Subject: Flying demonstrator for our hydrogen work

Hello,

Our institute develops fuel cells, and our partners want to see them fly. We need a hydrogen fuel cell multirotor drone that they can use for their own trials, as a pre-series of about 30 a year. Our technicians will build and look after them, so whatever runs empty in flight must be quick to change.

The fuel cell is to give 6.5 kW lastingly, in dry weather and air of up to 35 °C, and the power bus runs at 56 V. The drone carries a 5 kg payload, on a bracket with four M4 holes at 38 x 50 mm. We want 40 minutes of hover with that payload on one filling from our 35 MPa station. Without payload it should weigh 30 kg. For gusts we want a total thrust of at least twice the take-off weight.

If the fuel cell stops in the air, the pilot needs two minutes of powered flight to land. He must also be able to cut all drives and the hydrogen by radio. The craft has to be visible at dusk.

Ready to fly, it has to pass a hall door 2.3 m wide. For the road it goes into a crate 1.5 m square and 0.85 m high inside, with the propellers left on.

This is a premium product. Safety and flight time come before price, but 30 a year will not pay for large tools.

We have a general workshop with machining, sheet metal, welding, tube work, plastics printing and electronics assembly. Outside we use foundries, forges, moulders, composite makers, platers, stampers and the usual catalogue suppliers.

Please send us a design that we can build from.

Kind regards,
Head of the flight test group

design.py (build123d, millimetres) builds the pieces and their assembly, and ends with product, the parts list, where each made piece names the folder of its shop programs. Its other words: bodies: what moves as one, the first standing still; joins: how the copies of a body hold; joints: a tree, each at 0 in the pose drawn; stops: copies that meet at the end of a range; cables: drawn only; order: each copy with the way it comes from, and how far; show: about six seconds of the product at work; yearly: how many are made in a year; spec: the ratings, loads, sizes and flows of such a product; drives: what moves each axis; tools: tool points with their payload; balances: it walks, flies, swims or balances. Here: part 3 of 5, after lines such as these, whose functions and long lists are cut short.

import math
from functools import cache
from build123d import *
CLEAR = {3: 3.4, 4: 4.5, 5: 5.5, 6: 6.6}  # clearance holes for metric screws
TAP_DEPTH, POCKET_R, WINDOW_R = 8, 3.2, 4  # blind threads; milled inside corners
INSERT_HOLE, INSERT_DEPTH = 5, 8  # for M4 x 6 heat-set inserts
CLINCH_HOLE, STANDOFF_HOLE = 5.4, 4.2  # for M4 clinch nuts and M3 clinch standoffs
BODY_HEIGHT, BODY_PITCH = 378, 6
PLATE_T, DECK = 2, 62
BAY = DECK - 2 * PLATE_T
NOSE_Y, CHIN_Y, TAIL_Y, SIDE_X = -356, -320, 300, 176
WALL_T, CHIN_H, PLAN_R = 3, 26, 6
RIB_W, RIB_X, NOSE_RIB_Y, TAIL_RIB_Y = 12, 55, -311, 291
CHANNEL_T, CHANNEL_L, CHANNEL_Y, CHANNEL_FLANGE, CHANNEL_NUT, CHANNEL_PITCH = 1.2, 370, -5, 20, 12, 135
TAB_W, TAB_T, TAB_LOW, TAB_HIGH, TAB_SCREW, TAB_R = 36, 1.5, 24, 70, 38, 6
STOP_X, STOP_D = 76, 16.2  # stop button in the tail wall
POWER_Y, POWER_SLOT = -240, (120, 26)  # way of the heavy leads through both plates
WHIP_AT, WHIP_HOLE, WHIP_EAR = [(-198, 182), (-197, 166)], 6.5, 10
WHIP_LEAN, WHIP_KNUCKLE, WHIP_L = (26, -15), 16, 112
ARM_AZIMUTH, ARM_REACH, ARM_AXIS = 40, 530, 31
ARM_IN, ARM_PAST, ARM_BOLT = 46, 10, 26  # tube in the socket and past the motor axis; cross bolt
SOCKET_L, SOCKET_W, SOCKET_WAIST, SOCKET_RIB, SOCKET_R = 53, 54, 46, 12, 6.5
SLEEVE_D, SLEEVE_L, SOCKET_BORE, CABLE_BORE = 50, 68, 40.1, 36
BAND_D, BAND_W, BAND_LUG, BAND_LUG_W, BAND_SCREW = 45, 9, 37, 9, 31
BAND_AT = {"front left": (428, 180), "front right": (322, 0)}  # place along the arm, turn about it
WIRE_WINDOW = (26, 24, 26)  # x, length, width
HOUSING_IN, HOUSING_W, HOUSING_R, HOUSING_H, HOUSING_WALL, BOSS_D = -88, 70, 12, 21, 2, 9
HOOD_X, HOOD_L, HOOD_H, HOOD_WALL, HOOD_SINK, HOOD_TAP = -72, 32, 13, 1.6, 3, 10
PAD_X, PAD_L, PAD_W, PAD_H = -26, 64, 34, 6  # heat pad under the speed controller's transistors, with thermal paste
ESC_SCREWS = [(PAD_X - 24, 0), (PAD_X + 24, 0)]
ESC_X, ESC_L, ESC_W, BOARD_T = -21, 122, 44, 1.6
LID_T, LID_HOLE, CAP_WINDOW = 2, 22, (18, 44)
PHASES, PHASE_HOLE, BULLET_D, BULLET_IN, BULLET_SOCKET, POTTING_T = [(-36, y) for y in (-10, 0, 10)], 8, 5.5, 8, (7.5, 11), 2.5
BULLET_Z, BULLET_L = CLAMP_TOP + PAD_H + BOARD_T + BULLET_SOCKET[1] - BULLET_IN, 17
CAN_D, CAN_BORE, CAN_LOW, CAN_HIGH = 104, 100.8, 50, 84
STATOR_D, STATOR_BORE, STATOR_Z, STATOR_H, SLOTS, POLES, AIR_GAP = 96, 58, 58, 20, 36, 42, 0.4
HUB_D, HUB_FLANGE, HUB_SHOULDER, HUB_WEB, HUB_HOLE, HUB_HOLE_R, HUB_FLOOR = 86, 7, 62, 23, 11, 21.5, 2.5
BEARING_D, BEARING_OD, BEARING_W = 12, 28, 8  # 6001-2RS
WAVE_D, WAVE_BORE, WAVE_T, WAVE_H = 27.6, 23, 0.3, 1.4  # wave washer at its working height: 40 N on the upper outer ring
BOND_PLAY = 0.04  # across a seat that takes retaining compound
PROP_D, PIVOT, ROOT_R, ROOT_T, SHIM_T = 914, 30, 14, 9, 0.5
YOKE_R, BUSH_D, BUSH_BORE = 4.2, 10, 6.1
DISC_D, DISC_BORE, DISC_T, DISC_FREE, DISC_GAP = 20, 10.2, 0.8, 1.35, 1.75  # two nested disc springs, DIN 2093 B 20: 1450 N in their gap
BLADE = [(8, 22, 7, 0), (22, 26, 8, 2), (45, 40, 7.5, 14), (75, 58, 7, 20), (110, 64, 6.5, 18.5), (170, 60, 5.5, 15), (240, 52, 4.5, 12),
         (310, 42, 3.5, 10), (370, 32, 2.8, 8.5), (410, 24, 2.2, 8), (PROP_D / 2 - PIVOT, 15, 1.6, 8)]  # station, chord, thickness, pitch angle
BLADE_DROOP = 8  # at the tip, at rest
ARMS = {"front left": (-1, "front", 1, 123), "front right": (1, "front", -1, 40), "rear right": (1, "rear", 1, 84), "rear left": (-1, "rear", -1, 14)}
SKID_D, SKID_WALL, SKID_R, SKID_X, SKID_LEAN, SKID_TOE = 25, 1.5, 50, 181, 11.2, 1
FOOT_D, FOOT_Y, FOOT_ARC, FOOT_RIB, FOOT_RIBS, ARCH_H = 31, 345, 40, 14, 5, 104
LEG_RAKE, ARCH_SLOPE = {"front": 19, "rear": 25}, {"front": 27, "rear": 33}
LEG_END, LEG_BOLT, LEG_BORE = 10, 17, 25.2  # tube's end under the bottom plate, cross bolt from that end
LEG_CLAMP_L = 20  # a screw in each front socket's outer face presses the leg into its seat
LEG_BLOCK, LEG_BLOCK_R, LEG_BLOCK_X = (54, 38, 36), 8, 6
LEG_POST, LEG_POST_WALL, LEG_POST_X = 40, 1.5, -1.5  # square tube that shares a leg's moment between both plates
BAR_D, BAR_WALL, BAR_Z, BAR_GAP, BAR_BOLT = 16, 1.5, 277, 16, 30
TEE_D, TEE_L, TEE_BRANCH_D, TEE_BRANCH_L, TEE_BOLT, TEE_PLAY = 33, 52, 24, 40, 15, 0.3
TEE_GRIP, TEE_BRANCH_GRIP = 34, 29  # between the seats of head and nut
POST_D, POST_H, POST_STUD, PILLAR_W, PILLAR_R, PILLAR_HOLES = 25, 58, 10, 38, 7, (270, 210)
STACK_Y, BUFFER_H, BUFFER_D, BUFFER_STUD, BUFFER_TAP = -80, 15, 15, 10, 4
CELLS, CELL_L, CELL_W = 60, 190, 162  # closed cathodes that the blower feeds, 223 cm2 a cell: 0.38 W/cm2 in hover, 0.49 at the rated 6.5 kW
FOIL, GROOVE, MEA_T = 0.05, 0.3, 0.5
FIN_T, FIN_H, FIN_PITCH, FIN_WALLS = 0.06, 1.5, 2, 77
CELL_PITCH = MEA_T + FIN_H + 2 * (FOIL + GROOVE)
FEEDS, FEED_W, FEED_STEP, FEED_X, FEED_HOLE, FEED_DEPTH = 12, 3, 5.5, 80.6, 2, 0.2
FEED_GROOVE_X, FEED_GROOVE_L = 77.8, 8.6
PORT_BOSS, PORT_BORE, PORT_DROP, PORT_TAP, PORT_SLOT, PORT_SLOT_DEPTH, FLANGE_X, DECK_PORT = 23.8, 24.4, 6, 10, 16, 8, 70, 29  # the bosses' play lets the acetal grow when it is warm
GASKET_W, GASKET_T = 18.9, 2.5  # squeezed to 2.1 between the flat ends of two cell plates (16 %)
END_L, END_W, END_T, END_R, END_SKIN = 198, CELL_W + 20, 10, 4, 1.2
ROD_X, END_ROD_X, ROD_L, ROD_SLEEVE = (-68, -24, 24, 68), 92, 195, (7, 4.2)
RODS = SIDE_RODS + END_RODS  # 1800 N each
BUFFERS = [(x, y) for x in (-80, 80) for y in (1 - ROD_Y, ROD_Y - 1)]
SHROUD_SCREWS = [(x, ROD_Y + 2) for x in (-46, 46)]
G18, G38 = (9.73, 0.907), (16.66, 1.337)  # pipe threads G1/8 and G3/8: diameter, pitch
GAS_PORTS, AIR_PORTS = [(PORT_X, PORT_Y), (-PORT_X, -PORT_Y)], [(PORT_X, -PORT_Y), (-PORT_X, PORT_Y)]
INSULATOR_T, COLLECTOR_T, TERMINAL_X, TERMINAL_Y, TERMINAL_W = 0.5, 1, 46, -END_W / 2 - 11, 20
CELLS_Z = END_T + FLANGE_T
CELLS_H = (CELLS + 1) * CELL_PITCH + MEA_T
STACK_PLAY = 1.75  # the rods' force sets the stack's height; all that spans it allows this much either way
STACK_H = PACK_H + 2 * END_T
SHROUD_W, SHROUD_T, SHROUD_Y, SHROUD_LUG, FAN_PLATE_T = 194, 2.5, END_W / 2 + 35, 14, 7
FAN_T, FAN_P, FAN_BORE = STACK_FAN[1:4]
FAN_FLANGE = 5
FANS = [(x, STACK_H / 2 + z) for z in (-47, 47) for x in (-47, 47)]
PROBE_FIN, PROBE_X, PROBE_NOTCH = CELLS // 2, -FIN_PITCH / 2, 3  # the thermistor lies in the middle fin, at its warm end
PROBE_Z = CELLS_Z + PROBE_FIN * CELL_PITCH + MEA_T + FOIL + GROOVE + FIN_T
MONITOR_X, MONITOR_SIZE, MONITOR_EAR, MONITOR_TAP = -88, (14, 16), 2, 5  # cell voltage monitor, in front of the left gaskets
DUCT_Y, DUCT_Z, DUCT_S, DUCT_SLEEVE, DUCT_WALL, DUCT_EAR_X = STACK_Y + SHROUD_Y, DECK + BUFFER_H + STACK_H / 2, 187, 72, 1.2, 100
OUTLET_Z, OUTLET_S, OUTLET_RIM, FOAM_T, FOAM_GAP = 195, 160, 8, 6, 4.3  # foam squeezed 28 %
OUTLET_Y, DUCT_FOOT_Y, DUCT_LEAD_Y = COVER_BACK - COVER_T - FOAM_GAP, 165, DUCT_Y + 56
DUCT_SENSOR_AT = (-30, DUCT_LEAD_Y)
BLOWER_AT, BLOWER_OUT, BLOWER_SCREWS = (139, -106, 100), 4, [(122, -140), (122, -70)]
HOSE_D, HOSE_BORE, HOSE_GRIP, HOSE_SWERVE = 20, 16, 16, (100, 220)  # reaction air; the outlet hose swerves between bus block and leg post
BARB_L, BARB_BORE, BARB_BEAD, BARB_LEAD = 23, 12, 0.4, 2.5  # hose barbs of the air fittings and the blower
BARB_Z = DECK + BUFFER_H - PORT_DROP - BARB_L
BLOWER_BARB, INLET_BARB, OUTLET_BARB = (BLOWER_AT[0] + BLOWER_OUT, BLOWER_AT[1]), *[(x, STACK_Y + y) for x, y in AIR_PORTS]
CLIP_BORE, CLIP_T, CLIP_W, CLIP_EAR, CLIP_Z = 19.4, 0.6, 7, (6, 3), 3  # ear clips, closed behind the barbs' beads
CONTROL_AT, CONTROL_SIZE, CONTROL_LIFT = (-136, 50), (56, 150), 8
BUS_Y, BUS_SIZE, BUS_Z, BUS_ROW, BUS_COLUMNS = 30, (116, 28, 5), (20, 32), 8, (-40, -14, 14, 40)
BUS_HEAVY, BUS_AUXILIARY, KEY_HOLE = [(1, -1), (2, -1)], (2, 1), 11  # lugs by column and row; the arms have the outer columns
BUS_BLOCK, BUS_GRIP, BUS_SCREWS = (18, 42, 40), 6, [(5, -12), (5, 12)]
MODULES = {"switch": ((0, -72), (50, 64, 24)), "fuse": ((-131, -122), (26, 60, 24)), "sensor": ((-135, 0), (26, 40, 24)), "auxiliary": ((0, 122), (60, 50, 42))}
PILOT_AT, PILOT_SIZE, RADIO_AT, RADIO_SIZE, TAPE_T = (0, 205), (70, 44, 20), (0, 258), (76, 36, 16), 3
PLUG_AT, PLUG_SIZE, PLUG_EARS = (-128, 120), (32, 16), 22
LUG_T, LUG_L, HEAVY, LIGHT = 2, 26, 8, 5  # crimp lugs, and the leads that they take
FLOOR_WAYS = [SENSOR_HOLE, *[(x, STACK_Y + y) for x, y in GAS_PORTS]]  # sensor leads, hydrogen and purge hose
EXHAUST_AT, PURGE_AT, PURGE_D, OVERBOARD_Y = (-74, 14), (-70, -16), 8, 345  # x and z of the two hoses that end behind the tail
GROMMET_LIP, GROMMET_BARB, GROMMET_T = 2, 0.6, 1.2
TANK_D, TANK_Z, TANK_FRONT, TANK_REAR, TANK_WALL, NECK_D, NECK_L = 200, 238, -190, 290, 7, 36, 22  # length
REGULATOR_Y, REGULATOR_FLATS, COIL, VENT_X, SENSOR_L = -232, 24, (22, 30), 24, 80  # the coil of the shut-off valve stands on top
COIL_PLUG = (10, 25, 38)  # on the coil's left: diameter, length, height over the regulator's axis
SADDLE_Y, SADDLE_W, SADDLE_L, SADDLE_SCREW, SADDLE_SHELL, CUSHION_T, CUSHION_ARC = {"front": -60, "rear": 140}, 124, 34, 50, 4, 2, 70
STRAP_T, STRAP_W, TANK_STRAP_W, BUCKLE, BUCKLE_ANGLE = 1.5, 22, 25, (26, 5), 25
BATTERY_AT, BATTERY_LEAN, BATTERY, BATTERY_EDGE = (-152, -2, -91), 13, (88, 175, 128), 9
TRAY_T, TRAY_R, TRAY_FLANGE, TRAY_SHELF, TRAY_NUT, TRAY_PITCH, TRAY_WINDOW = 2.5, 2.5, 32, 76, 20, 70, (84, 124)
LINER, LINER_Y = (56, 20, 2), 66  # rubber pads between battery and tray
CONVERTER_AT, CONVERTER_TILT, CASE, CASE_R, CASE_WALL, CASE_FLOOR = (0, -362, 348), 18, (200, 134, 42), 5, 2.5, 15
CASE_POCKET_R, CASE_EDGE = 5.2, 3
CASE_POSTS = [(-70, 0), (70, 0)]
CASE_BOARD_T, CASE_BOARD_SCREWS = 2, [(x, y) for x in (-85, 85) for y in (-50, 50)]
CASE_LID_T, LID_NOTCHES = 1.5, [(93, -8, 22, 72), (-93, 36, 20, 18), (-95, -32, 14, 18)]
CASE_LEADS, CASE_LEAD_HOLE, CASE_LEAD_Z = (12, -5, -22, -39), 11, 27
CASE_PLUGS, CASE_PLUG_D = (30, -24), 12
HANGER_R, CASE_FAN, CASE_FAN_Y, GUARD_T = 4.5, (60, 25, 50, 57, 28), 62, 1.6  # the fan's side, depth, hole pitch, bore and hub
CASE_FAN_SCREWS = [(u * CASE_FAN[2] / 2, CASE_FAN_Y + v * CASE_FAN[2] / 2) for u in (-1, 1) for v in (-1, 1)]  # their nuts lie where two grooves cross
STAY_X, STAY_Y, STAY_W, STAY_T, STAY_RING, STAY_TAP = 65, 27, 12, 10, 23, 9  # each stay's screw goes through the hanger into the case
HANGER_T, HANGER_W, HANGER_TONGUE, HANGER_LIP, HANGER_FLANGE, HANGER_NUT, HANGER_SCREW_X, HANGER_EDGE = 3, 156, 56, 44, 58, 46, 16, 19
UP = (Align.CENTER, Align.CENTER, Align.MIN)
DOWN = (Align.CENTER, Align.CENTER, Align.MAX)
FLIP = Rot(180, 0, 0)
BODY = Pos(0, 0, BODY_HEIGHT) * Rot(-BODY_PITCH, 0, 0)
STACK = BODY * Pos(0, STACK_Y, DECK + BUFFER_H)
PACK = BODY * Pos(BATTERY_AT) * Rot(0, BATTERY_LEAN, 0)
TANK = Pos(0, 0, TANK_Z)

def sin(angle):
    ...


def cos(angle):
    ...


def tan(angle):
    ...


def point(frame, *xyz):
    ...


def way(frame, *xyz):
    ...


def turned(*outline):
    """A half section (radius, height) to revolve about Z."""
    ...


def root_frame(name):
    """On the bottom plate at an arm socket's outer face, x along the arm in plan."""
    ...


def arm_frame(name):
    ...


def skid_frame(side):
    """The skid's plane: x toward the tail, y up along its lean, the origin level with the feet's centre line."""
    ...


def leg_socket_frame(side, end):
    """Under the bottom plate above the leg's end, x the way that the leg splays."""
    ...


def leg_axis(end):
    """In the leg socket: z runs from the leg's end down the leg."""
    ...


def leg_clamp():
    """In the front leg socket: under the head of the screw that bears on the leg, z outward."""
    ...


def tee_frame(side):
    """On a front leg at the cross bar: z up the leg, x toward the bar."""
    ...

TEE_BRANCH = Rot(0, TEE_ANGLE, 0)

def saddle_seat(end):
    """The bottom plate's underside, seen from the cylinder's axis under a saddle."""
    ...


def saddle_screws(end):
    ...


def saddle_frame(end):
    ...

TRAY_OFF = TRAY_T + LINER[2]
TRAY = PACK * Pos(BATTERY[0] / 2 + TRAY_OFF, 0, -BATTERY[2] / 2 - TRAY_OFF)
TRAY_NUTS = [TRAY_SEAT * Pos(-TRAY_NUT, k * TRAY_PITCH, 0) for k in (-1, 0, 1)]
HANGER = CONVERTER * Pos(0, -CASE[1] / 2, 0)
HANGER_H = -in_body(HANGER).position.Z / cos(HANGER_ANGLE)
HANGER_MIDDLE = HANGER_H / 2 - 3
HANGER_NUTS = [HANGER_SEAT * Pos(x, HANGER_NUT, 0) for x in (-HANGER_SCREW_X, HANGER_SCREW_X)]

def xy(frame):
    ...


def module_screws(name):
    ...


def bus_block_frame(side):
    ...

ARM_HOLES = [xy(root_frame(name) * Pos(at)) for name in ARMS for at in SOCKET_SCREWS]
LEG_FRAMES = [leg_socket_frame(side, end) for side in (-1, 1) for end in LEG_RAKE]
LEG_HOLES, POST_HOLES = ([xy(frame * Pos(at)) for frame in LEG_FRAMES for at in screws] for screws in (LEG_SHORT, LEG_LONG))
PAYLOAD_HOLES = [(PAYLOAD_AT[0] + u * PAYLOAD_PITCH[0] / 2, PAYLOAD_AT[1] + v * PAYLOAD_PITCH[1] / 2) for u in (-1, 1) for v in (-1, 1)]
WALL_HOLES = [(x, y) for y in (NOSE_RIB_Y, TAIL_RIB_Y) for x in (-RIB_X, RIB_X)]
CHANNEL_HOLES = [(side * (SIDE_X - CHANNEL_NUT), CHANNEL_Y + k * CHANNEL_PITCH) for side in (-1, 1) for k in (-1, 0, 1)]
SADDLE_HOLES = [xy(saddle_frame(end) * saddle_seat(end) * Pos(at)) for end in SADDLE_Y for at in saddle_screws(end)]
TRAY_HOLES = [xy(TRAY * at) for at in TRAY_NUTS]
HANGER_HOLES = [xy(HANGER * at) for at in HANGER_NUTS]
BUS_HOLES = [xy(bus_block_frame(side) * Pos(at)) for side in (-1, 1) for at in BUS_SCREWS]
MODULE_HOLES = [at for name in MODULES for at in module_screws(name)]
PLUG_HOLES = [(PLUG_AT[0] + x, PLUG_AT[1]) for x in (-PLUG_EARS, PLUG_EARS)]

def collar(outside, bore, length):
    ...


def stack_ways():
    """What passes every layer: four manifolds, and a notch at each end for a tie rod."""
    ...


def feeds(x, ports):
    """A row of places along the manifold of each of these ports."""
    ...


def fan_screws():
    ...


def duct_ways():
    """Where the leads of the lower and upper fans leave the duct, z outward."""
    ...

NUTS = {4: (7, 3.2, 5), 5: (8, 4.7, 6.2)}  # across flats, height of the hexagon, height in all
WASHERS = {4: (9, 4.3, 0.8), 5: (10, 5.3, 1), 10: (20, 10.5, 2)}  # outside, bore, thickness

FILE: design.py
def make_pivot_spring():
    """Drawn free: the upper one of a pair reaches into the cap by as much as both are pressed."""
    with BuildPart() as disc:
        revolve(turned((DISC_D / 2, 0), (DISC_D / 2, DISC_T), (DISC_BORE / 2, DISC_FREE), (DISC_BORE / 2, DISC_FREE - DISC_T)), Axis.Z)
    return disc.part


def make_lock_nut(d):
    flats, hexagon, high = NUTS[d]
    with BuildPart() as nut:
        with BuildSketch():
            RegularPolygon(flats / 2, 6, major_radius=False)
        extrude(amount=hexagon)
        Cylinder(0.46 * flats, high, align=UP)
        Cylinder(d / 2, high, align=UP, mode=Mode.SUBTRACT)
    return nut.part


def make_panel_nut(d, flats, high):
    with BuildPart() as nut:
        with BuildSketch():
            RegularPolygon(flats / 2, 6, major_radius=False)
            Circle(d / 2, mode=Mode.SUBTRACT)
        extrude(amount=high)
    return nut.part


def make_clinch_nut():
    with BuildPart() as nut:
        revolve(turned((2, -0.9), (CLINCH_HOLE / 2, -0.9), (CLINCH_HOLE / 2, 0), (3.95, 0), (3.95, 2), (2, 2)), Axis.Z)
    return nut.part


def make_insert():
    with BuildPart() as insert:
        revolve(turned((2, -6), (INSERT_HOLE / 2, -6), (INSERT_HOLE / 2, 0), (2, 0)), Axis.Z)
    return insert.part


def make_standoff():
    return collar(STANDOFF_HOLE, 3, CONTROL_LIFT + PLATE_T)


def make_tie_rod():
    with BuildPart() as rod:
        Cylinder(2, ROD_L, align=DOWN)
    return rod.part


def make_bearing_inner():
    return collar(17.1, BEARING_D, BEARING_W)


def make_bearing_outer():
    return collar(BEARING_OD, 17.6, BEARING_W)


def make_wave_washer():
    wave = (WAVE_H - WAVE_T) / 2
    rim = lambda r: Edge.make_spline([(r * cos(a), r * sin(a), wave * (1 + cos(3 * a))) for a in range(0, 360, 10)], periodic=True)
    with BuildPart() as washer:
        extrude(Face.make_surface_from_curves(rim(WAVE_BORE / 2), rim(WAVE_D / 2)), WAVE_T, dir=(0, 0, 1))
    return washer.part


def make_blade_shim():
    return collar(2 * ROOT_R - 2, DISC_BORE, SHIM_T)


# ---------------------------------------------------------------- bought: pod
@cache
def make_stator_core():
    with BuildPart() as core:
        with BuildSketch(Plane.XY.offset(STATOR_Z)):
            Circle(STATOR_D / 2)
            Circle(STATOR_BORE / 2, mode=Mode.SUBTRACT)
            with PolarLocations(0, SLOTS, 180 / SLOTS):  # half-closed slots
                Polygon((33, -1.3), (46.4, -2.5), (46.8, -0.8), (49, -0.8), (49, 0.8), (46.8, 0.8), (46.4, 2.5), (33, 1.3), align=None, mode=Mode.SUBTRACT)
        extrude(amount=STATOR_H)
    return core.part


def make_stator_winding():
    """A coil on each tooth. The three phases and their star point are drawn as one ring"""
    middle = STATOR_Z + STATOR_H / 2
    with BuildPart() as coil:
        with BuildSketch(Plane.YZ.offset(34.5)), Locations((0, middle)):
            Rectangle(5.8, STATOR_H + 6)
            Rectangle(3.4, STATOR_H, mode=Mode.SUBTRACT)
        extrude(amount=11)
    with BuildPart() as winding:
        with Locations((0, 0, STATOR_Z - 4)):
            add(collar(80, 68, 1.5))
        with PolarLocations(0, SLOTS):
            add(coil.part)
    return winding.part


def make_magnet_set():
    """42 magnets, drawn as one ring with their spacing cage"""
    face, back = STATOR_D / 2 + AIR_GAP, (CAN_BORE - BOND_PLAY) / 2
    with BuildPart() as magnets:
        with BuildSketch(Plane.XY.offset(STATOR_Z)):
            Circle(back)
            Circle(face, mode=Mode.SUBTRACT)
            with PolarLocations(face, POLES):
                Rectangle(3, 1.4, mode=Mode.SUBTRACT)
        extrude(amount=STATOR_H)
    return magnets.part


def make_speed_controller():
    """A potted metal-core board with three bus capacitors and three phase sockets. Its leads leave below, through a rubber gland that plugs the housing's window. z = 0 is its underside."""
    with BuildPart() as board:
        with BuildSketch(), Locations((ESC_X, 0)):
            RectangleRounded(ESC_L, ESC_W, WINDOW_R + 2)
        extrude(amount=BOARD_T + POTTING_T)
        with Locations(*[(x, y, BOARD_T + POTTING_T) for x, y in ESC_SCREWS]):
            CounterBoreHole(3.2 / 2, 3.5, POTTING_T)
        with BuildSketch(), Locations((WIRE_WINDOW[0], 0)):
            RectangleRounded(*WIRE_WINDOW[1:], WINDOW_R)
        extrude(amount=-PAD_H)
        with Locations((0, 0, BOARD_T)):
            with Locations(*PHASES):
                Cylinder(BULLET_SOCKET[0] / 2, BULLET_SOCKET[1], align=UP)
            with Locations(*[(HOOD_X, y) for y in (-13.5, 0, 13.5)]):
                Cylinder(6.25, 25, align=UP)
        with Locations(*[(x, y, BOARD_T + BULLET_SOCKET[1]) for x, y in PHASES]):
            Cylinder(BULLET_D / 2, BULLET_IN + 1, align=DOWN, mode=Mode.SUBTRACT)
    return board.part


def make_blade(sense):
    """From its pivot along x; the leading edge is toward +y on a blade that turns anticlockwise."""
    sections = []
    for x, chord, thick, pitch in BLADE:
        droop = BLADE_DROOP * (x / BLADE[-1][0]) ** 2
        camber = 0.04 * chord * min(pitch / 8, 1)
        at = lambda u, v: (x, sense * (chord * (0.5 - u) * cos(pitch) - v * sin(pitch)), chord * (0.5 - u) * sin(pitch) + v * cos(pitch) - droop)
        side = lambda s: [at(u, s * thick / 2 * t + camber * 4 * u * (1 - u) - camber / 2) for u, t in ((0, 0), (0.06, 0.62), (0.3, 1), (0.65, 0.7), (1, 0))]
        with BuildLine() as section:
            Spline(*side(1))
            Spline(*side(-1))
        sections.append(Face(section.wire()))
    with BuildPart() as blade:
        loft(sections)
        with BuildSketch():
            Circle(ROOT_R)
            Rectangle(ROOT_R + 4, 2 * ROOT_R, align=(Align.MIN, Align.CENTER))
            Circle((BUSH_D + 0.1) / 2, mode=Mode.SUBTRACT)
        extrude(amount=ROOT_T / 2, both=True)
    return blade.part


# ---------------------------------------------------------------- bought: fuel cell system
def make_end_frame():
    with BuildPart() as sheet:
        with BuildSketch():
            Rectangle(CELL_L, CELL_W)
            add(stack_ways(), mode=Mode.SUBTRACT)
        extrude(amount=MEA_T)
    return sheet.part


def make_membrane_assembly():
    """Membrane, catalyst and diffusion layers in a stiff frame, at the thickness that the tie rods leave it. The seal beads of both faces lie over each other,
    round the manifolds and round the cell; inside them, grooves lead from the plate's feed holes to its header."""
    with BuildPart() as cell:
        add(make_end_frame())
        for ports, z in ((AIR_PORTS, 0), (GAS_PORTS, MEA_T - FEED_DEPTH)):
            with Locations(*[(x, y, z) for x, y in feeds(FEED_GROOVE_X, ports)]):
                Box(FEED_GROOVE_L, FEED_W, FEED_DEPTH, align=UP, mode=Mode.SUBTRACT)
    return cell.part


def make_thermistor():
    """A flat probe along -y; its head stays behind the fin."""
    with BuildPart() as probe:
        Box(1.6, 25, 0.6, align=(Align.CENTER, Align.MAX, Align.MIN))
        with Locations((0, 4, 0.5)):
            Box(3, 6, 2.4)
        Box(1.6, 2, 0.6, align=UP)
    return probe.part


def make_cell_monitor():
    """A strip with a spring contact on each cell plate's edge; it hangs on two ears, the upper one slotted. y = 0 lies on the end plates' front edges."""
    width, depth = MONITOR_SIZE
    with BuildPart() as monitor:
        with Locations((0, 0, STACK_H / 2)):
            Box(width, depth, CELLS_H - 2 * END_T)
            Box(width / 3, (END_W - CELL_W) / 2, CELLS_H - 2 * STACK_PLAY, align=(Align.CENTER, Align.MIN, Align.CENTER))
        with BuildSketch(Plane.XZ):
            Rectangle(width, STACK_H, align=(Align.CENTER, Align.MIN))
            with Locations((0, END_T / 2)):
                Circle(CLEAR[3] / 2, mode=Mode.SUBTRACT)
            with Locations((0, STACK_H - END_T / 2)):
                SlotCenterToCenter(2 * STACK_PLAY, CLEAR[3], rotation=90, mode=Mode.SUBTRACT)
        extrude(amount=MONITOR_EAR)
    return monitor.part


def make_fan_frame(side, deep, pitch, bore, hub):
    """z = 0 is the inlet face."""
    with BuildPart() as frame:
        with BuildSketch(Plane.XY, Plane.XY.offset(deep - FAN_FLANGE)):
            RectangleRounded(side, side, 4)
        extrude(amount=FAN_FLANGE)
        with GridLocations(pitch, pitch, 2, 2):  # ribs round the screw holes
            Cylinder(4, deep, align=UP)
            Cylinder(CLEAR[4] / 2, deep, align=UP, mode=Mode.SUBTRACT)
        Cylinder(side / 2 - 0.2, deep, align=UP)
        Cylinder(bore / 2, deep, align=UP, mode=Mode.SUBTRACT)
        with BuildSketch(Plane.XY.offset(deep)):
            Circle(hub / 2)
            Rectangle(bore + 1, 4)
            Rectangle(4, bore + 1)
        extrude(amount=-FAN_FLANGE)
        with Locations((0, 0, deep)):
            Cylinder(5, 0.7 * deep, align=DOWN)  # bearing tube
    return frame.part


def make_fan_rotor(side, deep, pitch, bore, hub):
    low, high = 2, deep - FAN_FLANGE - 0.4
    with BuildPart() as blade:
        for r, lean in ((hub / 2 - 3, 60), (bore / 2 - 5, 42)):
            with BuildSketch(Plane((r, 0, (low + high) / 2), (0, cos(lean), sin(lean)), (1, 0, 0))):
                Rectangle(0.7 * (high - low) / sin(lean), 1.4)
        loft()
    with BuildPart() as rotor:
        with Locations((0, 0, low)):
            Cylinder(hub / 2, high - low, align=UP)
        with PolarLocations(0, 7):
            add(blade.part)
        with Locations((0, 0, deep)):
            Cylinder(5.05, 0.7 * deep + 0.2, align=DOWN, mode=Mode.SUBTRACT)
    return rotor.part


def make_fan_guard(side, deep, pitch, bore, hub):
    with BuildPart() as guard:
        with BuildSketch():
            for d in (bore - 3, 2 * bore / 3, bore / 3):
                Circle(d / 2 + 0.8)
                Circle(d / 2 - 0.8, mode=Mode.SUBTRACT)
            for angle in (45, 135):
                Rectangle(pitch / cos(45), 1.6, rotation=angle)
            with GridLocations(pitch, pitch, 2, 2):
                Circle(4)
                Circle(CLEAR[4] / 2, mode=Mode.SUBTRACT)
        extrude(amount=GUARD_T)
    return guard.part


def hose_barb(length):
    """The half section of a barb for the air hose, from its tip upward."""
    bore, outside = BARB_BORE / 2, HOSE_BORE / 2
    return turned((bore, 0), (outside - BARB_BEAD, 0), (outside + BARB_BEAD, BARB_LEAD), (outside, BARB_LEAD), (outside, length), (bore, length))


def make_blower():
    """Brushless radial blower along y with its motor in front, its filter behind, a foot and an outlet that points down."""
    foot = DECK - BLOWER_AT[2]
    with BuildPart() as blower:
        with Locations(Rot(-90, 0, 0)):
            add(revolve(turned((0, -52), (18, -52), (18, -17), (28, -17), (33, -10), (33, 10), (28, 17), (17, 17), (17, 22), (30, 22), (30, 82), (0, 82)), Axis.Z, mode=Mode.PRIVATE))
        with Locations((BLOWER_OUT, 0, BARB_Z - BLOWER_AT[2])):
            add(revolve(hose_barb(BLOWER_AT[2] - BARB_Z), Axis.Z, mode=Mode.PRIVATE))
        with Locations((BLOWER_SCREWS[0][0] - BLOWER_AT[0], 0, foot)):
            Box(16, 86, 7, align=UP)
            Box(16, 20, 14, align=UP)
        with Locations(*[(x - BLOWER_AT[0], y - BLOWER_AT[1], foot) for x, y in BLOWER_SCREWS]):
            Cylinder(2, 7, align=UP, mode=Mode.SUBTRACT)
    return blower.part


def make_air_fitting():
    """Barbed fitting G3/8 for a hose of 16 mm bore."""
    with BuildPart() as fitting:
        with BuildSketch():
            RegularPolygon(10, 6, major_radius=False)
        extrude(amount=6)
        Cylinder(G38[0] / 2, 8, align=DOWN)
        with Locations(Pos(0, 0, BARB_L) * FLIP):
            add(revolve(hose_barb(BARB_L), Axis.Z, mode=Mode.PRIVATE))
        Cylinder(BARB_BORE / 2, 2 * BARB_L, mode=Mode.SUBTRACT)
    return fitting.part


def air_hose(path):
    with BuildPart() as hose:
        with BuildSketch(Plane(path @ 0, z_dir=path % 0)):
            Circle(HOSE_D / 2)
            Circle(HOSE_BORE / 2, mode=Mode.SUBTRACT)
        sweep(path=path)
    return hose.part


def make_air_inlet_hose():
    """A return bend from the stack's inlet barb, whose tip is its origin, to the blower's."""
    far, grip = Vector(BLOWER_BARB) - Vector(INLET_BARB), Vector(0, 0, HOSE_GRIP)
    with BuildLine() as path:
        Line(grip, (0, 0, 0))
        ThreePointArc((0, 0, 0), far / 2 - Vector(0, 0, far.length / 2), far)
        Line(far, far + grip)
    return air_hose(path.wire())


def make_air_outlet_hose():
    """An elbow on the stack's outlet barb, whose tip is its origin. Its long leg takes the wet air along the floor and out through the tail wall."""
    (x, y), (tail_x, z) = OUTLET_BARB, EXHAUST_AT
    corners = [(x, y, BARB_Z + HOSE_GRIP), (x, y, z), (x, HOSE_SWERVE[0], z), (tail_x, HOSE_SWERVE[1], z), (tail_x, OVERBOARD_Y, z)]
    with BuildLine() as path:
        FilletPolyline(*[Vector(corner) - Vector(x, y, BARB_Z) for corner in corners], radius=BARB_Z - z)
    return air_hose(path.wire())


def make_hose_clip():
    """Ear clip, as it stands when its ear is pinched."""
    with BuildPart() as clip:
        with BuildSketch():
            for wall, mode in ((CLIP_T, Mode.ADD), (0, Mode.SUBTRACT)):
                Circle(CLIP_BORE / 2 + wall, mode=mode)
                Rectangle(CLIP_EAR[0] + 2 * wall, CLIP_BORE / 2 + CLIP_EAR[1] + wall, align=(Align.CENTER, Align.MAX), mode=mode)
        extrude(amount=CLIP_W)
    return clip.part


def make_gas_valve():
    """In-line solenoid valve with a G1/8 stud and a push-in socket for 8 mm hose."""
    with BuildPart() as valve:
        with BuildSketch():
            RegularPolygon(7, 6, major_radius=False)
        extrude(amount=6)
        revolve(turned((0, -6), (G18[0] / 2, -6), (G18[0] / 2, 6), (10, 6), (10, 32), (6.5, 32), (6.5, 44), (0, 44)), Axis.Z)
        revolve(turned((0, -6), (1.5, -6), (1.5, 34), (4.1, 34), (4.1, 44), (0, 44)), Axis.Z, mode=Mode.SUBTRACT)
    return valve.part


def make_buffer():
    with BuildPart() as buffer:
        Cylinder(BUFFER_D / 2, BUFFER_H, align=DOWN)
        Cylinder(2, BUFFER_STUD, align=UP)
        with Locations((0, 0, -BUFFER_H)):
            Cylinder(2, BUFFER_TAP, align=UP, mode=Mode.SUBTRACT)
    return buffer.part


def make_leak_sensor():
    with BuildPart() as sensor:
        Box(24, 20, 6, align=UP)
        Cylinder(5, 11, align=UP)
    return sensor.part


def make_cylinder():
    """Carbon fibre over an aluminium liner, along z from the neck's face."""
    r, back = TANK_D / 2, NECK_L + TANK_REAR - TANK_FRONT
    with BuildPart() as tank:
        for wall, mode in ((0, Mode.ADD), (TANK_WALL, Mode.SUBTRACT)):
            with BuildSketch(Plane.XZ):
                with Locations((0, (NECK_L + back) / 2)):
                    SlotOverall(back - NECK_L - 2 * wall, 2 * (r - wall), rotation=90)
                Rectangle(18 if wall else NECK_D, r, align=(Align.CENTER, Align.MIN))  # M18 x 1.5
                split(bisect_by=Plane.YZ)
            revolve(axis=Axis.Z, mode=mode)
    return tank.part


def make_regulator():
    """Hand valve, solenoid valve and two-stage regulator; z = 0 lies on the cylinder's neck, y is down."""
    reach = TANK_FRONT - NECK_L - REGULATOR_Y
    with BuildPart() as body:
        Cylinder(15, reach + 14, align=DOWN)
        Box(REGULATOR_FLATS, NECK_D, 2 * TANK_D, mode=Mode.INTERSECT)
        Cylinder(9, 20, align=UP)
        with Locations(Pos(0, 0, -reach) * Rot(0, 90, 0)):
            add(revolve(turned((0, -28), (13, -28), (13, 0), (10, 4), (10, 36), (0, 36)), Axis.Z, mode=Mode.PRIVATE))
        with Locations((0, 0, -reach)):
            Box(REGULATOR_FLATS, 32, 24)
        with Locations(Pos(0, -16, -reach) * Rot(90, 0, 0)):
            Cylinder(COIL[0] / 2, COIL[1], align=UP)
        with Locations(Pos(0, -COIL_PLUG[2], -reach) * Rot(0, -90, 0)):
            Cylinder(COIL_PLUG[0] / 2, COIL[0] / 2 + COIL_PLUG[1], align=UP)  # the coil's socket with its plug
        with Locations(Pos(VENT_X, 0, -reach) * Rot(90, 0, 0)):
            Cylinder(5.5, 18, align=UP)  # outlet of the relief valves
        with Locations((0, 0, -reach - 14)):
            Cylinder(4, 16, align=DOWN)  # the fill nipple faces forward, under the converter
        with Locations(Pos(-28, 0, -reach) * Rot(0, 90, 0)):
            Cylinder(4, 10, align=DOWN)  # the knob's stem
        with Locations(Pos(36, 0, -reach) * Rot(0, 90, 0), Pos(0, 16, -reach) * Rot(-90, 0, 0)):
            Cylinder(G18[0] / 2, 6, align=DOWN, mode=Mode.SUBTRACT)
    return body.part


def make_regulator_knob():
    with BuildPart() as knob:
        with BuildSketch():
            Circle(15)
            with PolarLocations(16.5, 10):
                Circle(3, mode=Mode.SUBTRACT)
        extrude(amount=20)
        with Locations((0, 0, 10)):
            Cylinder(4, 10, align=UP, mode=Mode.SUBTRACT)
    return knob.part


def make_regulator_outlet():
    with BuildPart() as outlet:
        with BuildSketch():
            RegularPolygon(7, 6, major_radius=False)
        extrude(amount=16)
        Cylinder(6, 26, align=UP)
        Cylinder(G18[0] / 2, 6, align=DOWN)
        with Locations((0, 0, 14)):
            Cylinder(4.1, 12, align=UP, mode=Mode.SUBTRACT)
    return outlet.part


def make_pressure_sensor():
    """A round body, a hexagon, and the plug of its lead."""
    with BuildPart() as sensor:
        revolve(turned((0, -6), (G18[0] / 2, -6), (G18[0] / 2, 0), (8, 0), (8, 50), (5.5, 50), (5.5, 62), (3, SENSOR_L), (0, SENSOR_L)), Axis.Z)
        with BuildSketch(Plane.XY.offset(36)):
            RegularPolygon(8.5, 6, major_radius=False)
        extrude(amount=13)
    return sensor.part


# ---------------------------------------------------------------- bought: power and avionics
def make_battery():
    with BuildPart() as pack:
        Box(*BATTERY)
        chamfer(pack.edges(), BATTERY_EDGE)
    return pack.part


def make_converter_board():
    """Four-phase buck-boost stage on a metal-core board: chokes, capacitors and a terminal bank at each side."""
    with BuildPart() as board:
        with BuildSketch():
            RectangleRounded(CASE[0] - 8, CASE[1] - 26, 3)
            with Locations(*CASE_POSTS):
                Circle(BOSS_D / 2 + 1, mode=Mode.SUBTRACT)
            with Locations(*CASE_BOARD_SCREWS):
                Circle(CLEAR[3] / 2, mode=Mode.SUBTRACT)
        extrude(amount=CASE_BOARD_T)
        with Locations((0, 0, CASE_BOARD_T)):
            with GridLocations(42, 48, 2, 2):
                Cylinder(19, 20, align=UP)
                Cylinder(9, 20, align=UP, mode=Mode.SUBTRACT)
            with GridLocations(106, 20, 2, 5):
                Cylinder(6, 22, align=UP)
            with Locations(*[(88, y) for y in CASE_LEADS], *[(-88, y) for y in CASE_PLUGS]):
                Box(16, 13, 16, align=UP)
                Cylinder(4.5, 22, align=UP)
    return board.part


def make_converter_plug():
    with BuildPart() as plug:
        Cylinder(CASE_PLUG_D / 2 - 0.05, 4, align=DOWN)
        with BuildSketch():
            RectangleRounded(16, 26, 3)
        extrude(amount=14)
    return plug.part


def make_module(name):
    """A potted module with two tapped holes in its base and low cooling ribs."""
    (x, y), size = MODULES[name]
    with BuildPart() as module:
        Box(*size, align=UP)
        fillet(module.edges().filter_by(Axis.Z), 3)
        with Locations((0, 0, size[2])), GridLocations(8, 0, int(size[0] / 8) - 1, 1):
            Box(3, size[1], 4, mode=Mode.SUBTRACT)
        with Locations(*[(sx - x, sy - y) for sx, sy in module_screws(name)]):
            Cylinder(2, TAP_DEPTH, align=UP, mode=Mode.SUBTRACT)
    return module.part


def make_avionics_box(size):
    with BuildPart() as box:
        Box(*size, align=UP)
        fillet(box.edges().filter_by(Axis.Z), 4)
        chamfer(box.edges().group_by(Axis.Z)[-1], 1.5)
    return box.part


def make_foam_pad():
    with BuildPart() as pad:
        Box(60, 30, TAPE_T, align=UP)
    return pad.part


def make_battery_socket():
    """Keyed anti-spark socket with its plug; z = 0 is the top of the bottom plate."""
    with BuildPart() as socket:
        with BuildSketch():
            SlotCenterToCenter(2 * PLUG_EARS, 10)
            with Locations((-PLUG_EARS, 0), (PLUG_EARS, 0)):
                Circle(2, mode=Mode.SUBTRACT)
        extrude(amount=7)
        with BuildSketch(Plane.XY.offset(-24)):
            RectangleRounded(*PLUG_SIZE, 2)
        extrude(amount=34)
    return socket.part


def make_lug(barrel):
    """Crimp lug for an M5 screw; its barrel points along x."""
    with BuildPart() as lug:
        with BuildSketch():
            with Locations((4, 0)):
                SlotOverall(20, 12)
            Circle(5.3 / 2, mode=Mode.SUBTRACT)
        extrude(amount=LUG_T)
        with Locations(Pos(10, 0, barrel / 2 + 1) * Rot(0, 90, 0)):
            Cylinder(barrel / 2 + 1, LUG_L - 10, align=UP)
        with Locations(Pos(13, 0, barrel / 2 + 1) * Rot(0, 90, 0)):
            Cylinder(barrel / 2 + 0.1, LUG_L, align=UP, mode=Mode.SUBTRACT)
    return lug.part


def make_grommet(hole, wall, panel, length=0):
    """Its lip lies on z = 0 and its barb catches under the panel; with a length it lines a slot."""
    outline = lambda grown: SlotOverall(length + 2 * grown, hole + 2 * grown) if length else Circle(hole / 2 + grown)
    with BuildPart() as grommet:
        for z, grown, high in ((0, GROMMET_LIP, GROMMET_T), (-panel, 0, panel), (-panel - GROMMET_T, GROMMET_BARB, GROMMET_T)):
            with BuildSketch(Plane.XY.offset(z)):
                outline(grown)
            extrude(amount=high)
        chamfer(grommet.edges().group_by(Axis.Z)[0], GROMMET_BARB + 0.2)
        with BuildSketch():
            outline(-wall)
        extrude(amount=2 * panel, both=True, mode=Mode.SUBTRACT)
    return grommet.part

def make_lead_sleeve():
    return collar(PHASE_HOLE + 0.08, BULLET_D - 0.06, LID_T + HUB_FLANGE)


def make_phase_pin():
    with BuildPart() as pin:
        Cylinder(BULLET_D / 2, BULLET_L, align=UP)
        chamfer(pin.edges().sort_by(Axis.Z)[0], 1)
    return pin.part


def make_stop_button():
    with BuildPart() as button:
        revolve(turned((0, -26), (7, -26), (7, -12), (8, -12), (8, 0), (10, 0), (10, 3), (5, 3), (5, 7), (12, 7), (12, 11), (8, 14), (0, 14)), Axis.Z)
    return button.part


def make_post_antenna():
    with BuildPart() as antenna:
        Cylinder(POST_D / 2, POST_H, align=UP)
        fillet(antenna.edges().sort_by(Axis.Z)[-1], 2)
        Cylinder(POST_STUD / 2, 10, align=DOWN)
    return antenna.part


def make_whip_antenna(lean):
    """Hangs from z = 0 by its stud; the rod is set off plumb at its knuckle."""
    with BuildPart() as whip:
        Cylinder(3, 8, align=UP)
        Cylinder(5, WHIP_KNUCKLE, align=DOWN)
        with Locations(Pos(0, 0, -WHIP_KNUCKLE) * Rot(0, lean, 0)):
            Sphere(5.5)
            Cone(2.5, 5, WHIP_L, align=DOWN)
    return whip.part


def make_foot(end):
    """A ribbed rubber sleeve, pushed round the foot bend; in the skid's plane. Its bore of 23 is drawn as stretched on the tube."""
    s, low = (-1 if end == "front" else 1), SKID_D / 2
    bore = Plane((s * FOOT_Y, SKID_R, 0), (0, -1, 0), (-s, 0, 0))
    axis = Axis((s * FOOT_Y, SKID_R, 0), (0, 0, s))
    with BuildPart() as foot:
        for start, arc, d in [(-ARCH_SLOPE[end], ARCH_SLOPE[end] + FOOT_ARC, FOOT_D - 3)] + [(-ARCH_SLOPE[end] + k * FOOT_RIB, FOOT_RIB * 0.6, FOOT_D) for k in range(FOOT_RIBS)]:
            with BuildSketch(bore, mode=Mode.PRIVATE) as ring, Locations((SKID_R, 0)):
                Circle(d / 2)
                Circle(low - 0.02, mode=Mode.SUBTRACT)
            revolve(ring.sketch.rotate(axis, start).faces(), axis, arc)
    return foot.part


def buckle(width):
    """On a strap's outer face, which is z = 0; the strap runs along x, and its end stands off."""
    length, high = BUCKLE
    with BuildPart() as part:
        with Locations((0, 0, -STRAP_T / 2)):
            Box(length / 2, width + 4, high, align=UP)
        with Locations(Pos(0, 0, high - 2 * STRAP_T) * Rot(0, -15, 0)):
            Box(length, width, STRAP_T, align=(Align.MIN, Align.CENTER, Align.MIN))
    return part.part


def strap(plane, wrapped, width):
    """A strap drawn tight round the points that it wraps; its overlap is left out"""
    points = sorted({(round(x, 3), round(y, 3)) for x, y in wrapped})

    def chain(run):
        kept = []
        for p in run:
            while len(kept) > 1 and (kept[-1][0] - kept[-2][0]) * (p[1] - kept[-2][1]) - (kept[-1][1] - kept[-2][1]) * (p[0] - kept[-2][0]) <= 1e-6:
                kept.pop()
            kept.append(p)
        return kept[:-1]

    with BuildPart() as loop:
        with BuildSketch(plane):
            inside = Polygon(*chain(points), *chain(points[::-1]), align=None)
            offset(amount=STRAP_T)
            add(inside, mode=Mode.SUBTRACT)
        extrude(amount=width / 2, both=True)
    return loop.part


def battery_corners(across):
    a, b = across / 2, BATTERY[2] / 2
    return [(sx * u, sz * v) for sx in (-1, 1) for sz in (-1, 1) for u, v in ((a, b - BATTERY_EDGE), (a - BATTERY_EDGE, b))]


def make_battery_strap():
    """Round battery and cylinder, through the tray's window."""
    x, z, r = BATTERY[0] / 2 + TRAY_OFF, -BATTERY[2] / 2 - TRAY_OFF, TANK_D / 2 / cos(BODY_PITCH) + STRAP_W / 2 * tan(BODY_PITCH) + 0.3
    axis = point(PACK.inverse() * TANK, 0, 0, 0)
    axis -= way(PACK.inverse(), Y) * (axis.Y / way(PACK.inverse(), Y).Y)
    rim = [(axis.X + r * cos(a), axis.Z + r * sin(a)) for a in range(0, 360, 5)]
    tip = Vector(x - TRAY_SHELF, 0, z)
    run = (axis - tip).rotate(Axis.Y, math.degrees(math.asin(r / (axis - tip).length))).normalized()
    with BuildPart() as loop:
        add(strap(Plane.XZ, battery_corners(BATTERY[0]) + [(tip.X, tip.Z)] + rim, STRAP_W))
        with Locations(Location(Plane(tip + run * BATTERY[0], -run, Y.cross(run))) * Pos(0, 0, STRAP_T)):
            add(buckle(STRAP_W))
    return loop.part


def make_battery_end_strap():
    y, z = BATTERY[1] / 2, BATTERY[2] / 2
    return strap(Plane.YZ, battery_corners(BATTERY[1]) + [(s * y, -z - TRAY_OFF) for s in (-1, 1)], STRAP_W)


def make_converter_strap():
    y, middle, half = CASE[1] / 2, HANGER_MIDDLE - CASE[1] / 2, HANGER_H / 2 - HANGER_EDGE
    return strap(Plane.YZ, [(s * u, z) for s in (-1, 1) for u, z in ((y - CASE_EDGE, 0), (y, CASE_EDGE), (y, CASE[2] + CASE_LID_T))] + [(middle + s * half, -HANGER_T) for s in (-1, 1)], STRAP_W)


def make_cylinder_strap():
    r, over = TANK_D / 2, TANK_D / 2 + CUSHION_T + SADDLE_SHELL
    leave = math.degrees(math.asin(SADDLE_W / 2 / over))
    land = leave + math.degrees(math.acos(r / over))
    with BuildPart() as loop:
        with BuildSketch(Plane.XZ):
            for grown, mode in ((STRAP_T, Mode.ADD), (0, Mode.SUBTRACT)):
                a, b = ((over + grown) * sin(leave), (over + grown) * cos(leave)), ((r + grown) * sin(land), (r + grown) * cos(land))
                with BuildLine():
                    ThreePointArc((-a[0], a[1]), (0, over + grown), a)
                    ThreePointArc(b, (0, -r - grown), (-b[0], b[1]))
                    Line(a, b)
                    Line((-a[0], a[1]), (-b[0], b[1]))
                make_face(mode=mode)
        extrude(amount=TANK_STRAP_W / 2, both=True)
        with Locations(Rot(0, 180 + BUCKLE_ANGLE, 0) * Pos(0, 0, r + STRAP_T) * Rot(0, 0, 180)):
            add(buckle(TANK_STRAP_W))
    return loop.part


# ---------------------------------------------------------------- where each copy stands, what joins it, and when it goes in
# Every screw and tie rod that goes into metal without a lock nut is set with medium thread locker; the bus screws are torqued and marked.
# The two screws of each lamp have a dry nylon patch instead.
# The leads in the bay are laid before the deck goes on; the order lists pieces only
PLACES, BODIES, JOINS, JOINTS, STOPS, DRIVES, ORDER = {}, {"frame": []}, [], [], [], [], []
X, Y, Z = Vector(1, 0, 0), Vector(0, 1, 0), Vector(0, 0, 1)
BOTH_ENDS = Rot(), Rot(0, 0, 180)
TO_X, TO_Y = Rot(0, 90, 0), Rot(-90, 0, 0)  # turn z onto x, onto y


def numbers(vector):
    return [round(v, 4) for v in vector]


def place(name, *frames, body="frame"):
    """Sets copies of a piece and gives their names."""
    known = PLACES.setdefault(name, [])
    known += frames
    copies = [f"{name}-{k + 1}" for k in range(len(known) - len(frames), len(known))]
    BODIES.setdefault(body, []).extend(copies)
    return copies


def put(steps, copies, side=None, travel=40):
    steps.append({"put": copies, **({"from": numbers(side), "travel": travel} if side is not None else {})})
    return copies[0]


def lead_in(steps, copies, *moves):
    """Copies that come in round a corner; the moves run from their place outward."""
    steps.append({"put": copies, "path": [numbers(move) for move in moves]})


def fit(steps, name, *frames, side=Z, travel=40, to=None, by=None, body="frame"):
    """Places copies that come in together from a side of their own frame, and joins them to another copy."""
    copies = place(name, *frames, body=body)
    first = not any("put" in step for step in steps)
    put(steps, copies, None if first else way(frames[0], side), travel)
    JOINS.extend([copy, to, by] for copy in copies if by)
    return copies[0]


def group(steps, name):
    steps.append({"group": name, "steps": []})
    return steps[-1]["steps"]


def on(frame, places, z, turn=Rot()):
    return [frame * Pos(x, y, z) * turn for x, y in places]


def cross_bolt(steps, frame, d, length, grip):
    """A bolt along y of the frame, with its lock nut."""
    fit(steps, f"Cap screw M{d}x{length}", frame * Pos(0, -grip / 2, 0) * Rot(90, 0, 0), travel=length + 2)
    fit(steps, f"Lock nut M{d}", frame * Pos(0, grip / 2, 0) * TO_Y, travel=12)


def hinge(name, parent, frame, **more):
    JOINTS.append({"name": name, "type": "hinge", "on": parent, "moves": name, "at": numbers(frame.position), "axis": numbers(way(frame, Z)), **more})


def lay_gear():
    gear = group(ORDER, "landing gear")
    middle = (tee_frame(-1).position + tee_frame(1).position) / 2
    fit(gear, "Cross bar", Location(Plane(middle, X, X.cross(way(tee_frame(1), Y)))))
    for side, name in ((-1, "Left skid"), (1, "Right skid")):
        tee = tee_frame(side)
        fit(gear, "Hanger stay", HANGER * Pos(side * STAY_X, 0, 0), side=X * side, travel=60)
        put(gear, place("Leg tee", tee), X * side)
        cross_bolt(gear, tee * TEE_BRANCH * Pos(0, 0, BAR_BOLT), 4, 35, TEE_BRANCH_GRIP)
        steps = group(gear, name)
        tube = fit(steps, name, skid_frame(side))
        for end in LEG_RAKE:
            foot = place(f"{end.capitalize()} foot", skid_frame(side))
            steps.append({"put": foot, "along": tube})
            JOINS.append([foot[0], tube, "press"])
        put(gear, ["@" + name], way(tee, -Z), 170)
        cross_bolt(gear, tee * Pos(0, 0, TEE_BOLT), 4, 40, TEE_GRIP)
        for end in LEG_RAKE:
            frame = leg_socket_frame(side, end)
            put(gear, place(f"{end.capitalize()} leg socket", frame), way(frame * leg_axis(end), -Z), 50)
            cross_bolt(gear, frame * leg_axis(end) * Pos(0, 0, LEG_BOLT), 5, 45, LEG_BLOCK[1])
        fit(gear, f"Button screw M4x{LEG_CLAMP_L}", leg_socket_frame(side, "front") * leg_clamp())
    put(ORDER, ["@landing gear"], way(BODY, -Z))
    fit(ORDER, "Button screw M4x8", *on(BODY, LEG_HOLES, PLATE_T), travel=70)
    fit(ORDER, "Leg post", *[frame * Pos(LEG_POST_X, 0, PLATE_T) for frame in LEG_FRAMES], travel=70)


def lay_walls():
    for name, rib_y, face_y, out in (("Nose wall", NOSE_RIB_Y, NOSE_Y, Rot(90, 0, 0)), ("Tail wall", TAIL_RIB_Y, TAIL_Y, TO_Y)):
        steps = group(ORDER, name)
        wall = fit(steps, name, BODY * Pos(0, 0, PLATE_T))
        ribs = [(x, rib_y) for x in (-RIB_X, RIB_X)]
        for frames in (on(BODY, ribs, DECK - PLATE_T), on(BODY, ribs, PLATE_T, FLIP), on(BODY, [(0, face_y)], TAB_SCREW, out)):
            fit(steps, "Insert M4", *frames, to=wall, by="press")
        if face_y > 0:
            button = BODY * Pos(STOP_X, TAIL_Y, PLATE_T + BAY / 2) * TO_Y
            fit(steps, "Stop button", button)
            fit(steps, "Stop button nut", button * Pos(0, 0, -WALL_T) * FLIP, travel=30)
        put(ORDER, ["@" + name], way(BODY, Z))
    for side in (-1, 1):
        frame = BODY * Pos(side * SIDE_X, CHANNEL_Y, PLATE_T) * Rot(0, 0, 90 - 90 * side)
        steps = group(ORDER, f"channel {side}")
        channel = fit(steps, "Side channel", frame)
        nuts = [(-CHANNEL_NUT, k * CHANNEL_PITCH) for k in (-1, 0, 1)]
        for frames in (on(frame, nuts, CHANNEL_T), on(frame, nuts, BAY - CHANNEL_T, FLIP), on(frame, [(-CHANNEL_T, 0)], TAB_SCREW - PLATE_T, Rot(0, -90, 0))):
            fit(steps, "Clinch nut M4", *frames, travel=10, to=channel, by="press")
        put(ORDER, [f"@channel {side}"], way(BODY, X * side), 70)
    fit(ORDER, "Button screw M4x8", *on(BODY, WALL_HOLES, 0, FLIP))
    fit(ORDER, "Button screw M4x6", *on(BODY, CHANNEL_HOLES, 0, FLIP))
    for piece, at in zip(("Outer whip antenna", "Inner whip antenna"), WHIP_AT):
        fit(ORDER, piece, BODY * Pos(*at, 0), side=-Z, travel=12)
    fit(ORDER, "Whip nut", *on(BODY, WHIP_AT, PLATE_T))


def bus_lug(level, column, row):
    """Under the plus bar (0) or on the minus bar (1), with x pointing forward or aft."""
    return BODY * Pos(BUS_COLUMNS[column], BUS_Y + row * BUS_ROW, BUS_Z[level] + level * BUS_SIZE[2]) * Rot(0, 0, 90 * row) * (Rot() if level else FLIP)


def arm_place(name):
    """The column and row of an arm's lugs on the bars."""
    side, end = ARMS[name][:2]
    return 0 if side < 0 else 3, -1 if end == "front" else 1


def lay_lugs(steps, name, lugs, *moves):
    if moves:
        lead_in(steps, place(name, *lugs), *moves)
    else:
        fit(steps, name, *lugs, travel=15)
    fit(steps, "Washer M5", *[at * Pos(0, 0, LUG_T) for at in lugs])
    fit(steps, "Button screw M5x8", *[at * Pos(0, 0, LUG_T + WASHERS[5][2]) for at in lugs])


def lay_electrics():
    """Bus, modules and avionics on the bottom plate."""
    fit(ORDER, "Clinch nut M4", *on(BODY, PAYLOAD_HOLES, PLATE_T), travel=10, to="Bottom plate-1", by="press")
    fit(ORDER, "Button screw M4x6", *on(BODY, PAYLOAD_HOLES, 0, FLIP))  # a payload's bracket takes longer ones
    fit(ORDER, "Grommet", *on(BODY, FLOOR_WAYS, 0, FLIP), travel=10, to="Bottom plate-1", by="snap")
    fit(ORDER, "Slot grommet", BODY * Pos(0, POWER_Y, 0) * FLIP, travel=10, to="Bottom plate-1", by="snap")
    bus = group(ORDER, "bus")
    for side in (-1, 1):
        steps = group(bus, f"bus block {side}")
        block = fit(steps, "Bus block", bus_block_frame(side))
        fit(steps, "Insert M4", *on(bus_block_frame(side), BUS_SCREWS, 0, FLIP), to=block, by="press")
        put(bus, [f"@bus block {side}"], way(BODY, X * side) if side > 0 else None)
        for level in (0, 1) if side < 0 else ():
            steps = group(bus, f"bus bar {level}")
            fit(steps, "Bus bar", BODY * Pos(0, BUS_Y, BUS_Z[level]))
            lay_lugs(steps, "Light lug", [bus_lug(level, *BUS_AUXILIARY)])
            lay_lugs(steps, "Heavy lug", [bus_lug(level, *at) for at in BUS_HEAVY])
            put(bus, [f"@bus bar {level}"], way(BODY, X), 12)
    put(ORDER, ["@bus"], way(BODY, Z), 70)
    for name, piece in (("switch", "Main switch"), ("fuse", "Battery fuse"), ("sensor", "Current sensor"), ("auxiliary", "Auxiliary converter")):
        fit(ORDER, piece, BODY * Pos(*MODULES[name][0], PLATE_T), travel=70)
    fit(ORDER, "Battery socket", BODY * Pos(*PLUG_AT, PLATE_T), travel=70)
    fit(ORDER, "Button screw M4x8", *on(BODY, BUS_HOLES + MODULE_HOLES + PLUG_HOLES, 0, FLIP))
    for piece, at in (("Flight controller", PILOT_AT), ("Radio and satellite receiver", RADIO_AT)):
        pad = fit(ORDER, "Foam pad", BODY * Pos(*at, PLATE_T), travel=70, to="Bottom plate-1", by="glue")
        fit(ORDER, piece, BODY * Pos(*at, PLATE_T + TAPE_T), travel=70, to=pad, by="glue")


def lay_carriers():
    """Saddles, battery tray and converter hanger under the bottom plate."""
    for end in SADDLE_Y:
        steps, frame = group(ORDER, f"{end} saddle"), saddle_frame(end)
        seat = fit(steps, f"{end.capitalize()} saddle", frame)
        fit(steps, "Insert M4", *on(frame * saddle_seat(end), saddle_screws(end), 0), to=seat, by="press")
        fit(steps, "Saddle cushion", frame, side=-Z, to=seat, by="glue")
        put(ORDER, [f"@{end} saddle"], way(BODY, -Z))
    for name, frame, nuts, t in (("Battery tray", TRAY, TRAY_NUTS, TRAY_T), ("Converter hanger", HANGER, HANGER_NUTS, HANGER_T)):
        steps = group(ORDER, name)
        sheet = fit(steps, name, frame)
        fit(steps, "Clinch nut M4", *on(BODY, [xy(frame * at) for at in nuts], -t, FLIP), travel=8, to=sheet, by="press")
        if name == "Battery tray":
            shelf, back = Pos(-TRAY_SHELF / 2 - TRAY_OFF, 0, TRAY_T), Pos(-TRAY_T, 0, BATTERY[2] / 2 + TRAY_OFF) * Rot(0, -90, 0)
            for face in (shelf, back):
                fit(steps, "Battery pad", *on(TRAY * face, [(0, -LINER_Y), (0, LINER_Y)], 0), travel=10, to=sheet, by="glue")
        else:
            fan = HANGER * Pos(0, CASE_FAN_Y, -HANGER_T - CASE_FAN[1])
            fit(steps, "Clinch nut M4", *on(HANGER, CASE_FAN_SCREWS, 0), travel=8, to=sheet, by="press")
            put(steps, place("Converter fan frame", fan) + place("Converter fan rotor", fan, body="converter fan"), way(HANGER, -Z))
            hinge("converter fan", "frame", fan)
            fit(steps, "Fan guard", fan * FLIP)
            fit(steps, "Button screw M4x35", *on(HANGER, CASE_FAN_SCREWS, -HANGER_T - CASE_FAN[1] - GUARD_T, FLIP))
        put(ORDER, ["@" + name], way(HANGER, Z) if frame is HANGER else way(BODY, -Z), 60 if frame is HANGER else 40)
    fit(ORDER, "Button screw M4x8", *on(BODY, SADDLE_HOLES + TRAY_HOLES + HANGER_HOLES, PLATE_T))


def lay_arms():
    for name, (_, end, _, _) in ARMS.items():
        steps, frame = group(ORDER, f"{name} arm"), arm_frame(name)
        socket = fit(steps, f"{end.capitalize()} arm socket", root_frame(name))
        tube = fit(steps, "Arm tube", frame, side=X, travel=ARM_IN + SLEEVE_L + 5, to=socket, by="glue")
        cross_bolt(steps, frame * Pos(-ARM_BOLT, 0, 0), 5, 55, SOCKET_WAIST)
        if name in BAND_AT:
            band = frame * Pos(BAND_AT[name][0], 0, 0) * Rot(BAND_AT[name][1], 0, 0)
            fit(steps, "Arm band", band, side=X, travel=ARM_REACH + 20 - BAND_AT[name][0], to=tube, by="clamp")
            cross_bolt(steps, band * Pos(0, 0, BAND_SCREW), 4, 16, BAND_LUG_W)
        put(ORDER, [f"@{name} arm"], way(BODY, Z), 70)
    fit(ORDER, "Button screw M4x8", *on(BODY, ARM_HOLES, 0, FLIP))


def terminal(level):
    """The lug on the lower (0) or upper (1) collector, pointing forward."""
    return STACK * Pos(TERMINAL_X * (1 - 2 * level), TERMINAL_Y, CELLS_Z + level * (CELLS_H + COLLECTOR_T)) * Rot(0, 0, -90)


def lay_stack(steps):
    """The layers are laid up between the fences of a press, where they stand some 30 higher than drawn. The press closes them with 18 kN;
    then the sleeves are cut to length and go in from the side, the rods and nuts from below, and the stack is leak-tested."""
    fit(steps, "Lower end plate", STACK * Pos(0, 0, END_T) * FLIP)
    fit(steps, "Stack insulator", STACK * Pos(0, 0, END_T), to="Lower end plate-1", by="glue")  # self-adhesive
    fit(steps, "Port block", *[STACK * Pos(0, 0, END_T) * turn for turn in BOTH_ENDS])
    layer = lambda name, z, turn=Rot(): put(steps, place(name, STACK * Pos(0, 0, z) * turn), way(STACK, Z), 5)
    layer("Current collector", END_T + INSULATOR_T)
    for k in range(CELLS + 1):  # a cooled pair of plates on each side of every membrane; the end frames only pass current
        z = CELLS_Z + k * CELL_PITCH
        layer("Membrane assembly" if k else "End frame", z)
        plate = layer("Cell plate", z + MEA_T)
        fit(steps, "Manifold gasket", *[STACK * Pos(0, 0, z + (CELL_PITCH + MEA_T - GASKET_T) / 2) * turn for turn in BOTH_ENDS], travel=5, to=plate, by="glue")  # self-adhesive
        layer("Cooling fin", z + MEA_T + FOIL + GROOVE, Pos(-(FIN_WALLS - 1) * FIN_PITCH / 2, -CELL_W / 2))
        layer("Cell plate", z + CELL_PITCH, FLIP)
    layer("End frame", CELLS_Z + CELLS_H - MEA_T)
    layer("Current collector", CELLS_Z + CELLS_H + COLLECTOR_T, Rot(0, 180, 0))
    fit(steps, "Manifold cap", *[STACK * Pos(0, 0, CELLS_Z + CELLS_H) * turn for turn in BOTH_ENDS], travel=5)
    fit(steps, "Stack insulator", STACK * Pos(0, 0, STACK_H - END_T - INSULATOR_T), to="Upper end plate-1", by="glue")
    fit(steps, "Upper end plate", STACK * Pos(0, 0, STACK_H - END_T))
    for x, y in RODS:
        fit(steps, "Rod sleeve", STACK * Pos(x, y, END_T), side=Y * math.copysign(1, y) if y else X * math.copysign(1, x), travel=15)
    fit(steps, "Tie rod", *on(STACK, RODS, STACK_H - 1), side=-Z, travel=ROD_L)
    fit(steps, "Lock nut M4", *on(STACK, RODS, 0, FLIP))
    fit(steps, "Cell monitor", STACK * Pos(MONITOR_X, -END_W / 2, 0), side=-Y, travel=15)
    fit(steps, "Button screw M3x6", *[STACK * Pos(MONITOR_X, -END_W / 2 - MONITOR_EAR, z) * Rot(90, 0, 0) for z in (END_T / 2, STACK_H - END_T / 2)])
    fit(steps, "Thermistor", STACK * Pos(PROBE_X, CELL_W / 2, PROBE_Z), side=Y, travel=30, to=f"Cooling fin-{PROBE_FIN + 1}", by="glue")
    for level in (0, 1):
        fit(steps, "Heavy lug", terminal(level), side=X)
        fit(steps, "Button screw M5x10", terminal(level) * Pos(0, 0, LUG_T), travel=12)
        fit(steps, "Lock nut M5", terminal(level) * Pos(0, 0, -COLLECTOR_T) * FLIP, travel=10)
    fit(steps, "Air fitting", *on(STACK, AIR_PORTS, -PORT_DROP, FLIP))
    for name, at in zip(("Inlet valve", "Purge valve"), GAS_PORTS):
        fit(steps, name, *on(STACK, [at], -PORT_DROP, FLIP))
    put(steps, place("Stack buffer", *on(STACK, BUFFERS, 0)), way(STACK, -Z))
    lay_fans(group(steps, "fans"))
    put(steps, ["@fans"], way(STACK, Y))
    fit(steps, "Shoulder screw", *on(STACK, SHROUD_SCREWS, STACK_H))
    fit(steps, "Button screw M4x8", *on(STACK, SHROUD_SCREWS, -SHROUD_T, FLIP))


def lay_fans(steps):
    shroud = fit(steps, "Fan shroud", STACK)
    fit(steps, "Leak sensor", STACK * Pos(-50, SHROUD_Y - 14, STACK_H + SHROUD_T), to=shroud, by="glue")
    inserts = fan_screws() + [(x, STACK_H / 2) for x in (-DUCT_EAR_X, DUCT_EAR_X)]
    fit(steps, "Insert M4", *[STACK * Pos(x, SHROUD_Y, z) * TO_Y for x, z in inserts], to=shroud, by="press")
    for k, (x, z) in enumerate(FANS, 1):
        frame = STACK * Pos(x, SHROUD_Y, z) * TO_Y
        put(steps, place("Fan frame", frame) + place("Fan rotor", frame, body=f"fan {k}"), way(STACK, Y))
        hinge(f"fan {k}", "frame", frame)
    fit(steps, "Button screw M4x45", *[STACK * Pos(x, SHROUD_Y + FAN_T, z) * TO_Y for x, z in fan_screws()], travel=60)


def lay_duct(steps):
    duct, foot = fit(steps, "Exhaust duct", BODY), BODY * Pos(0, DUCT_FOOT_Y, DECK + BUFFER_H)
    fit(steps, "Grommet", *[BODY * at for at in duct_ways()], travel=10, to=duct, by="snap")
    fit(steps, "Duct gasket", BODY * Pos(0, OUTLET_Y, OUTLET_Z) * TO_Y, to=duct, by="glue")
    fit(steps, "Leak sensor", BODY * Pos(*DUCT_SENSOR_AT, DUCT_Z + DUCT_S / 2) * FLIP, travel=15, to=duct, by="glue")  # all air that has passed the stack comes by here
    fit(steps, "Insert M4", foot * FLIP, to=duct, by="press")
    fit(steps, "Stack buffer", foot, side=-Z)
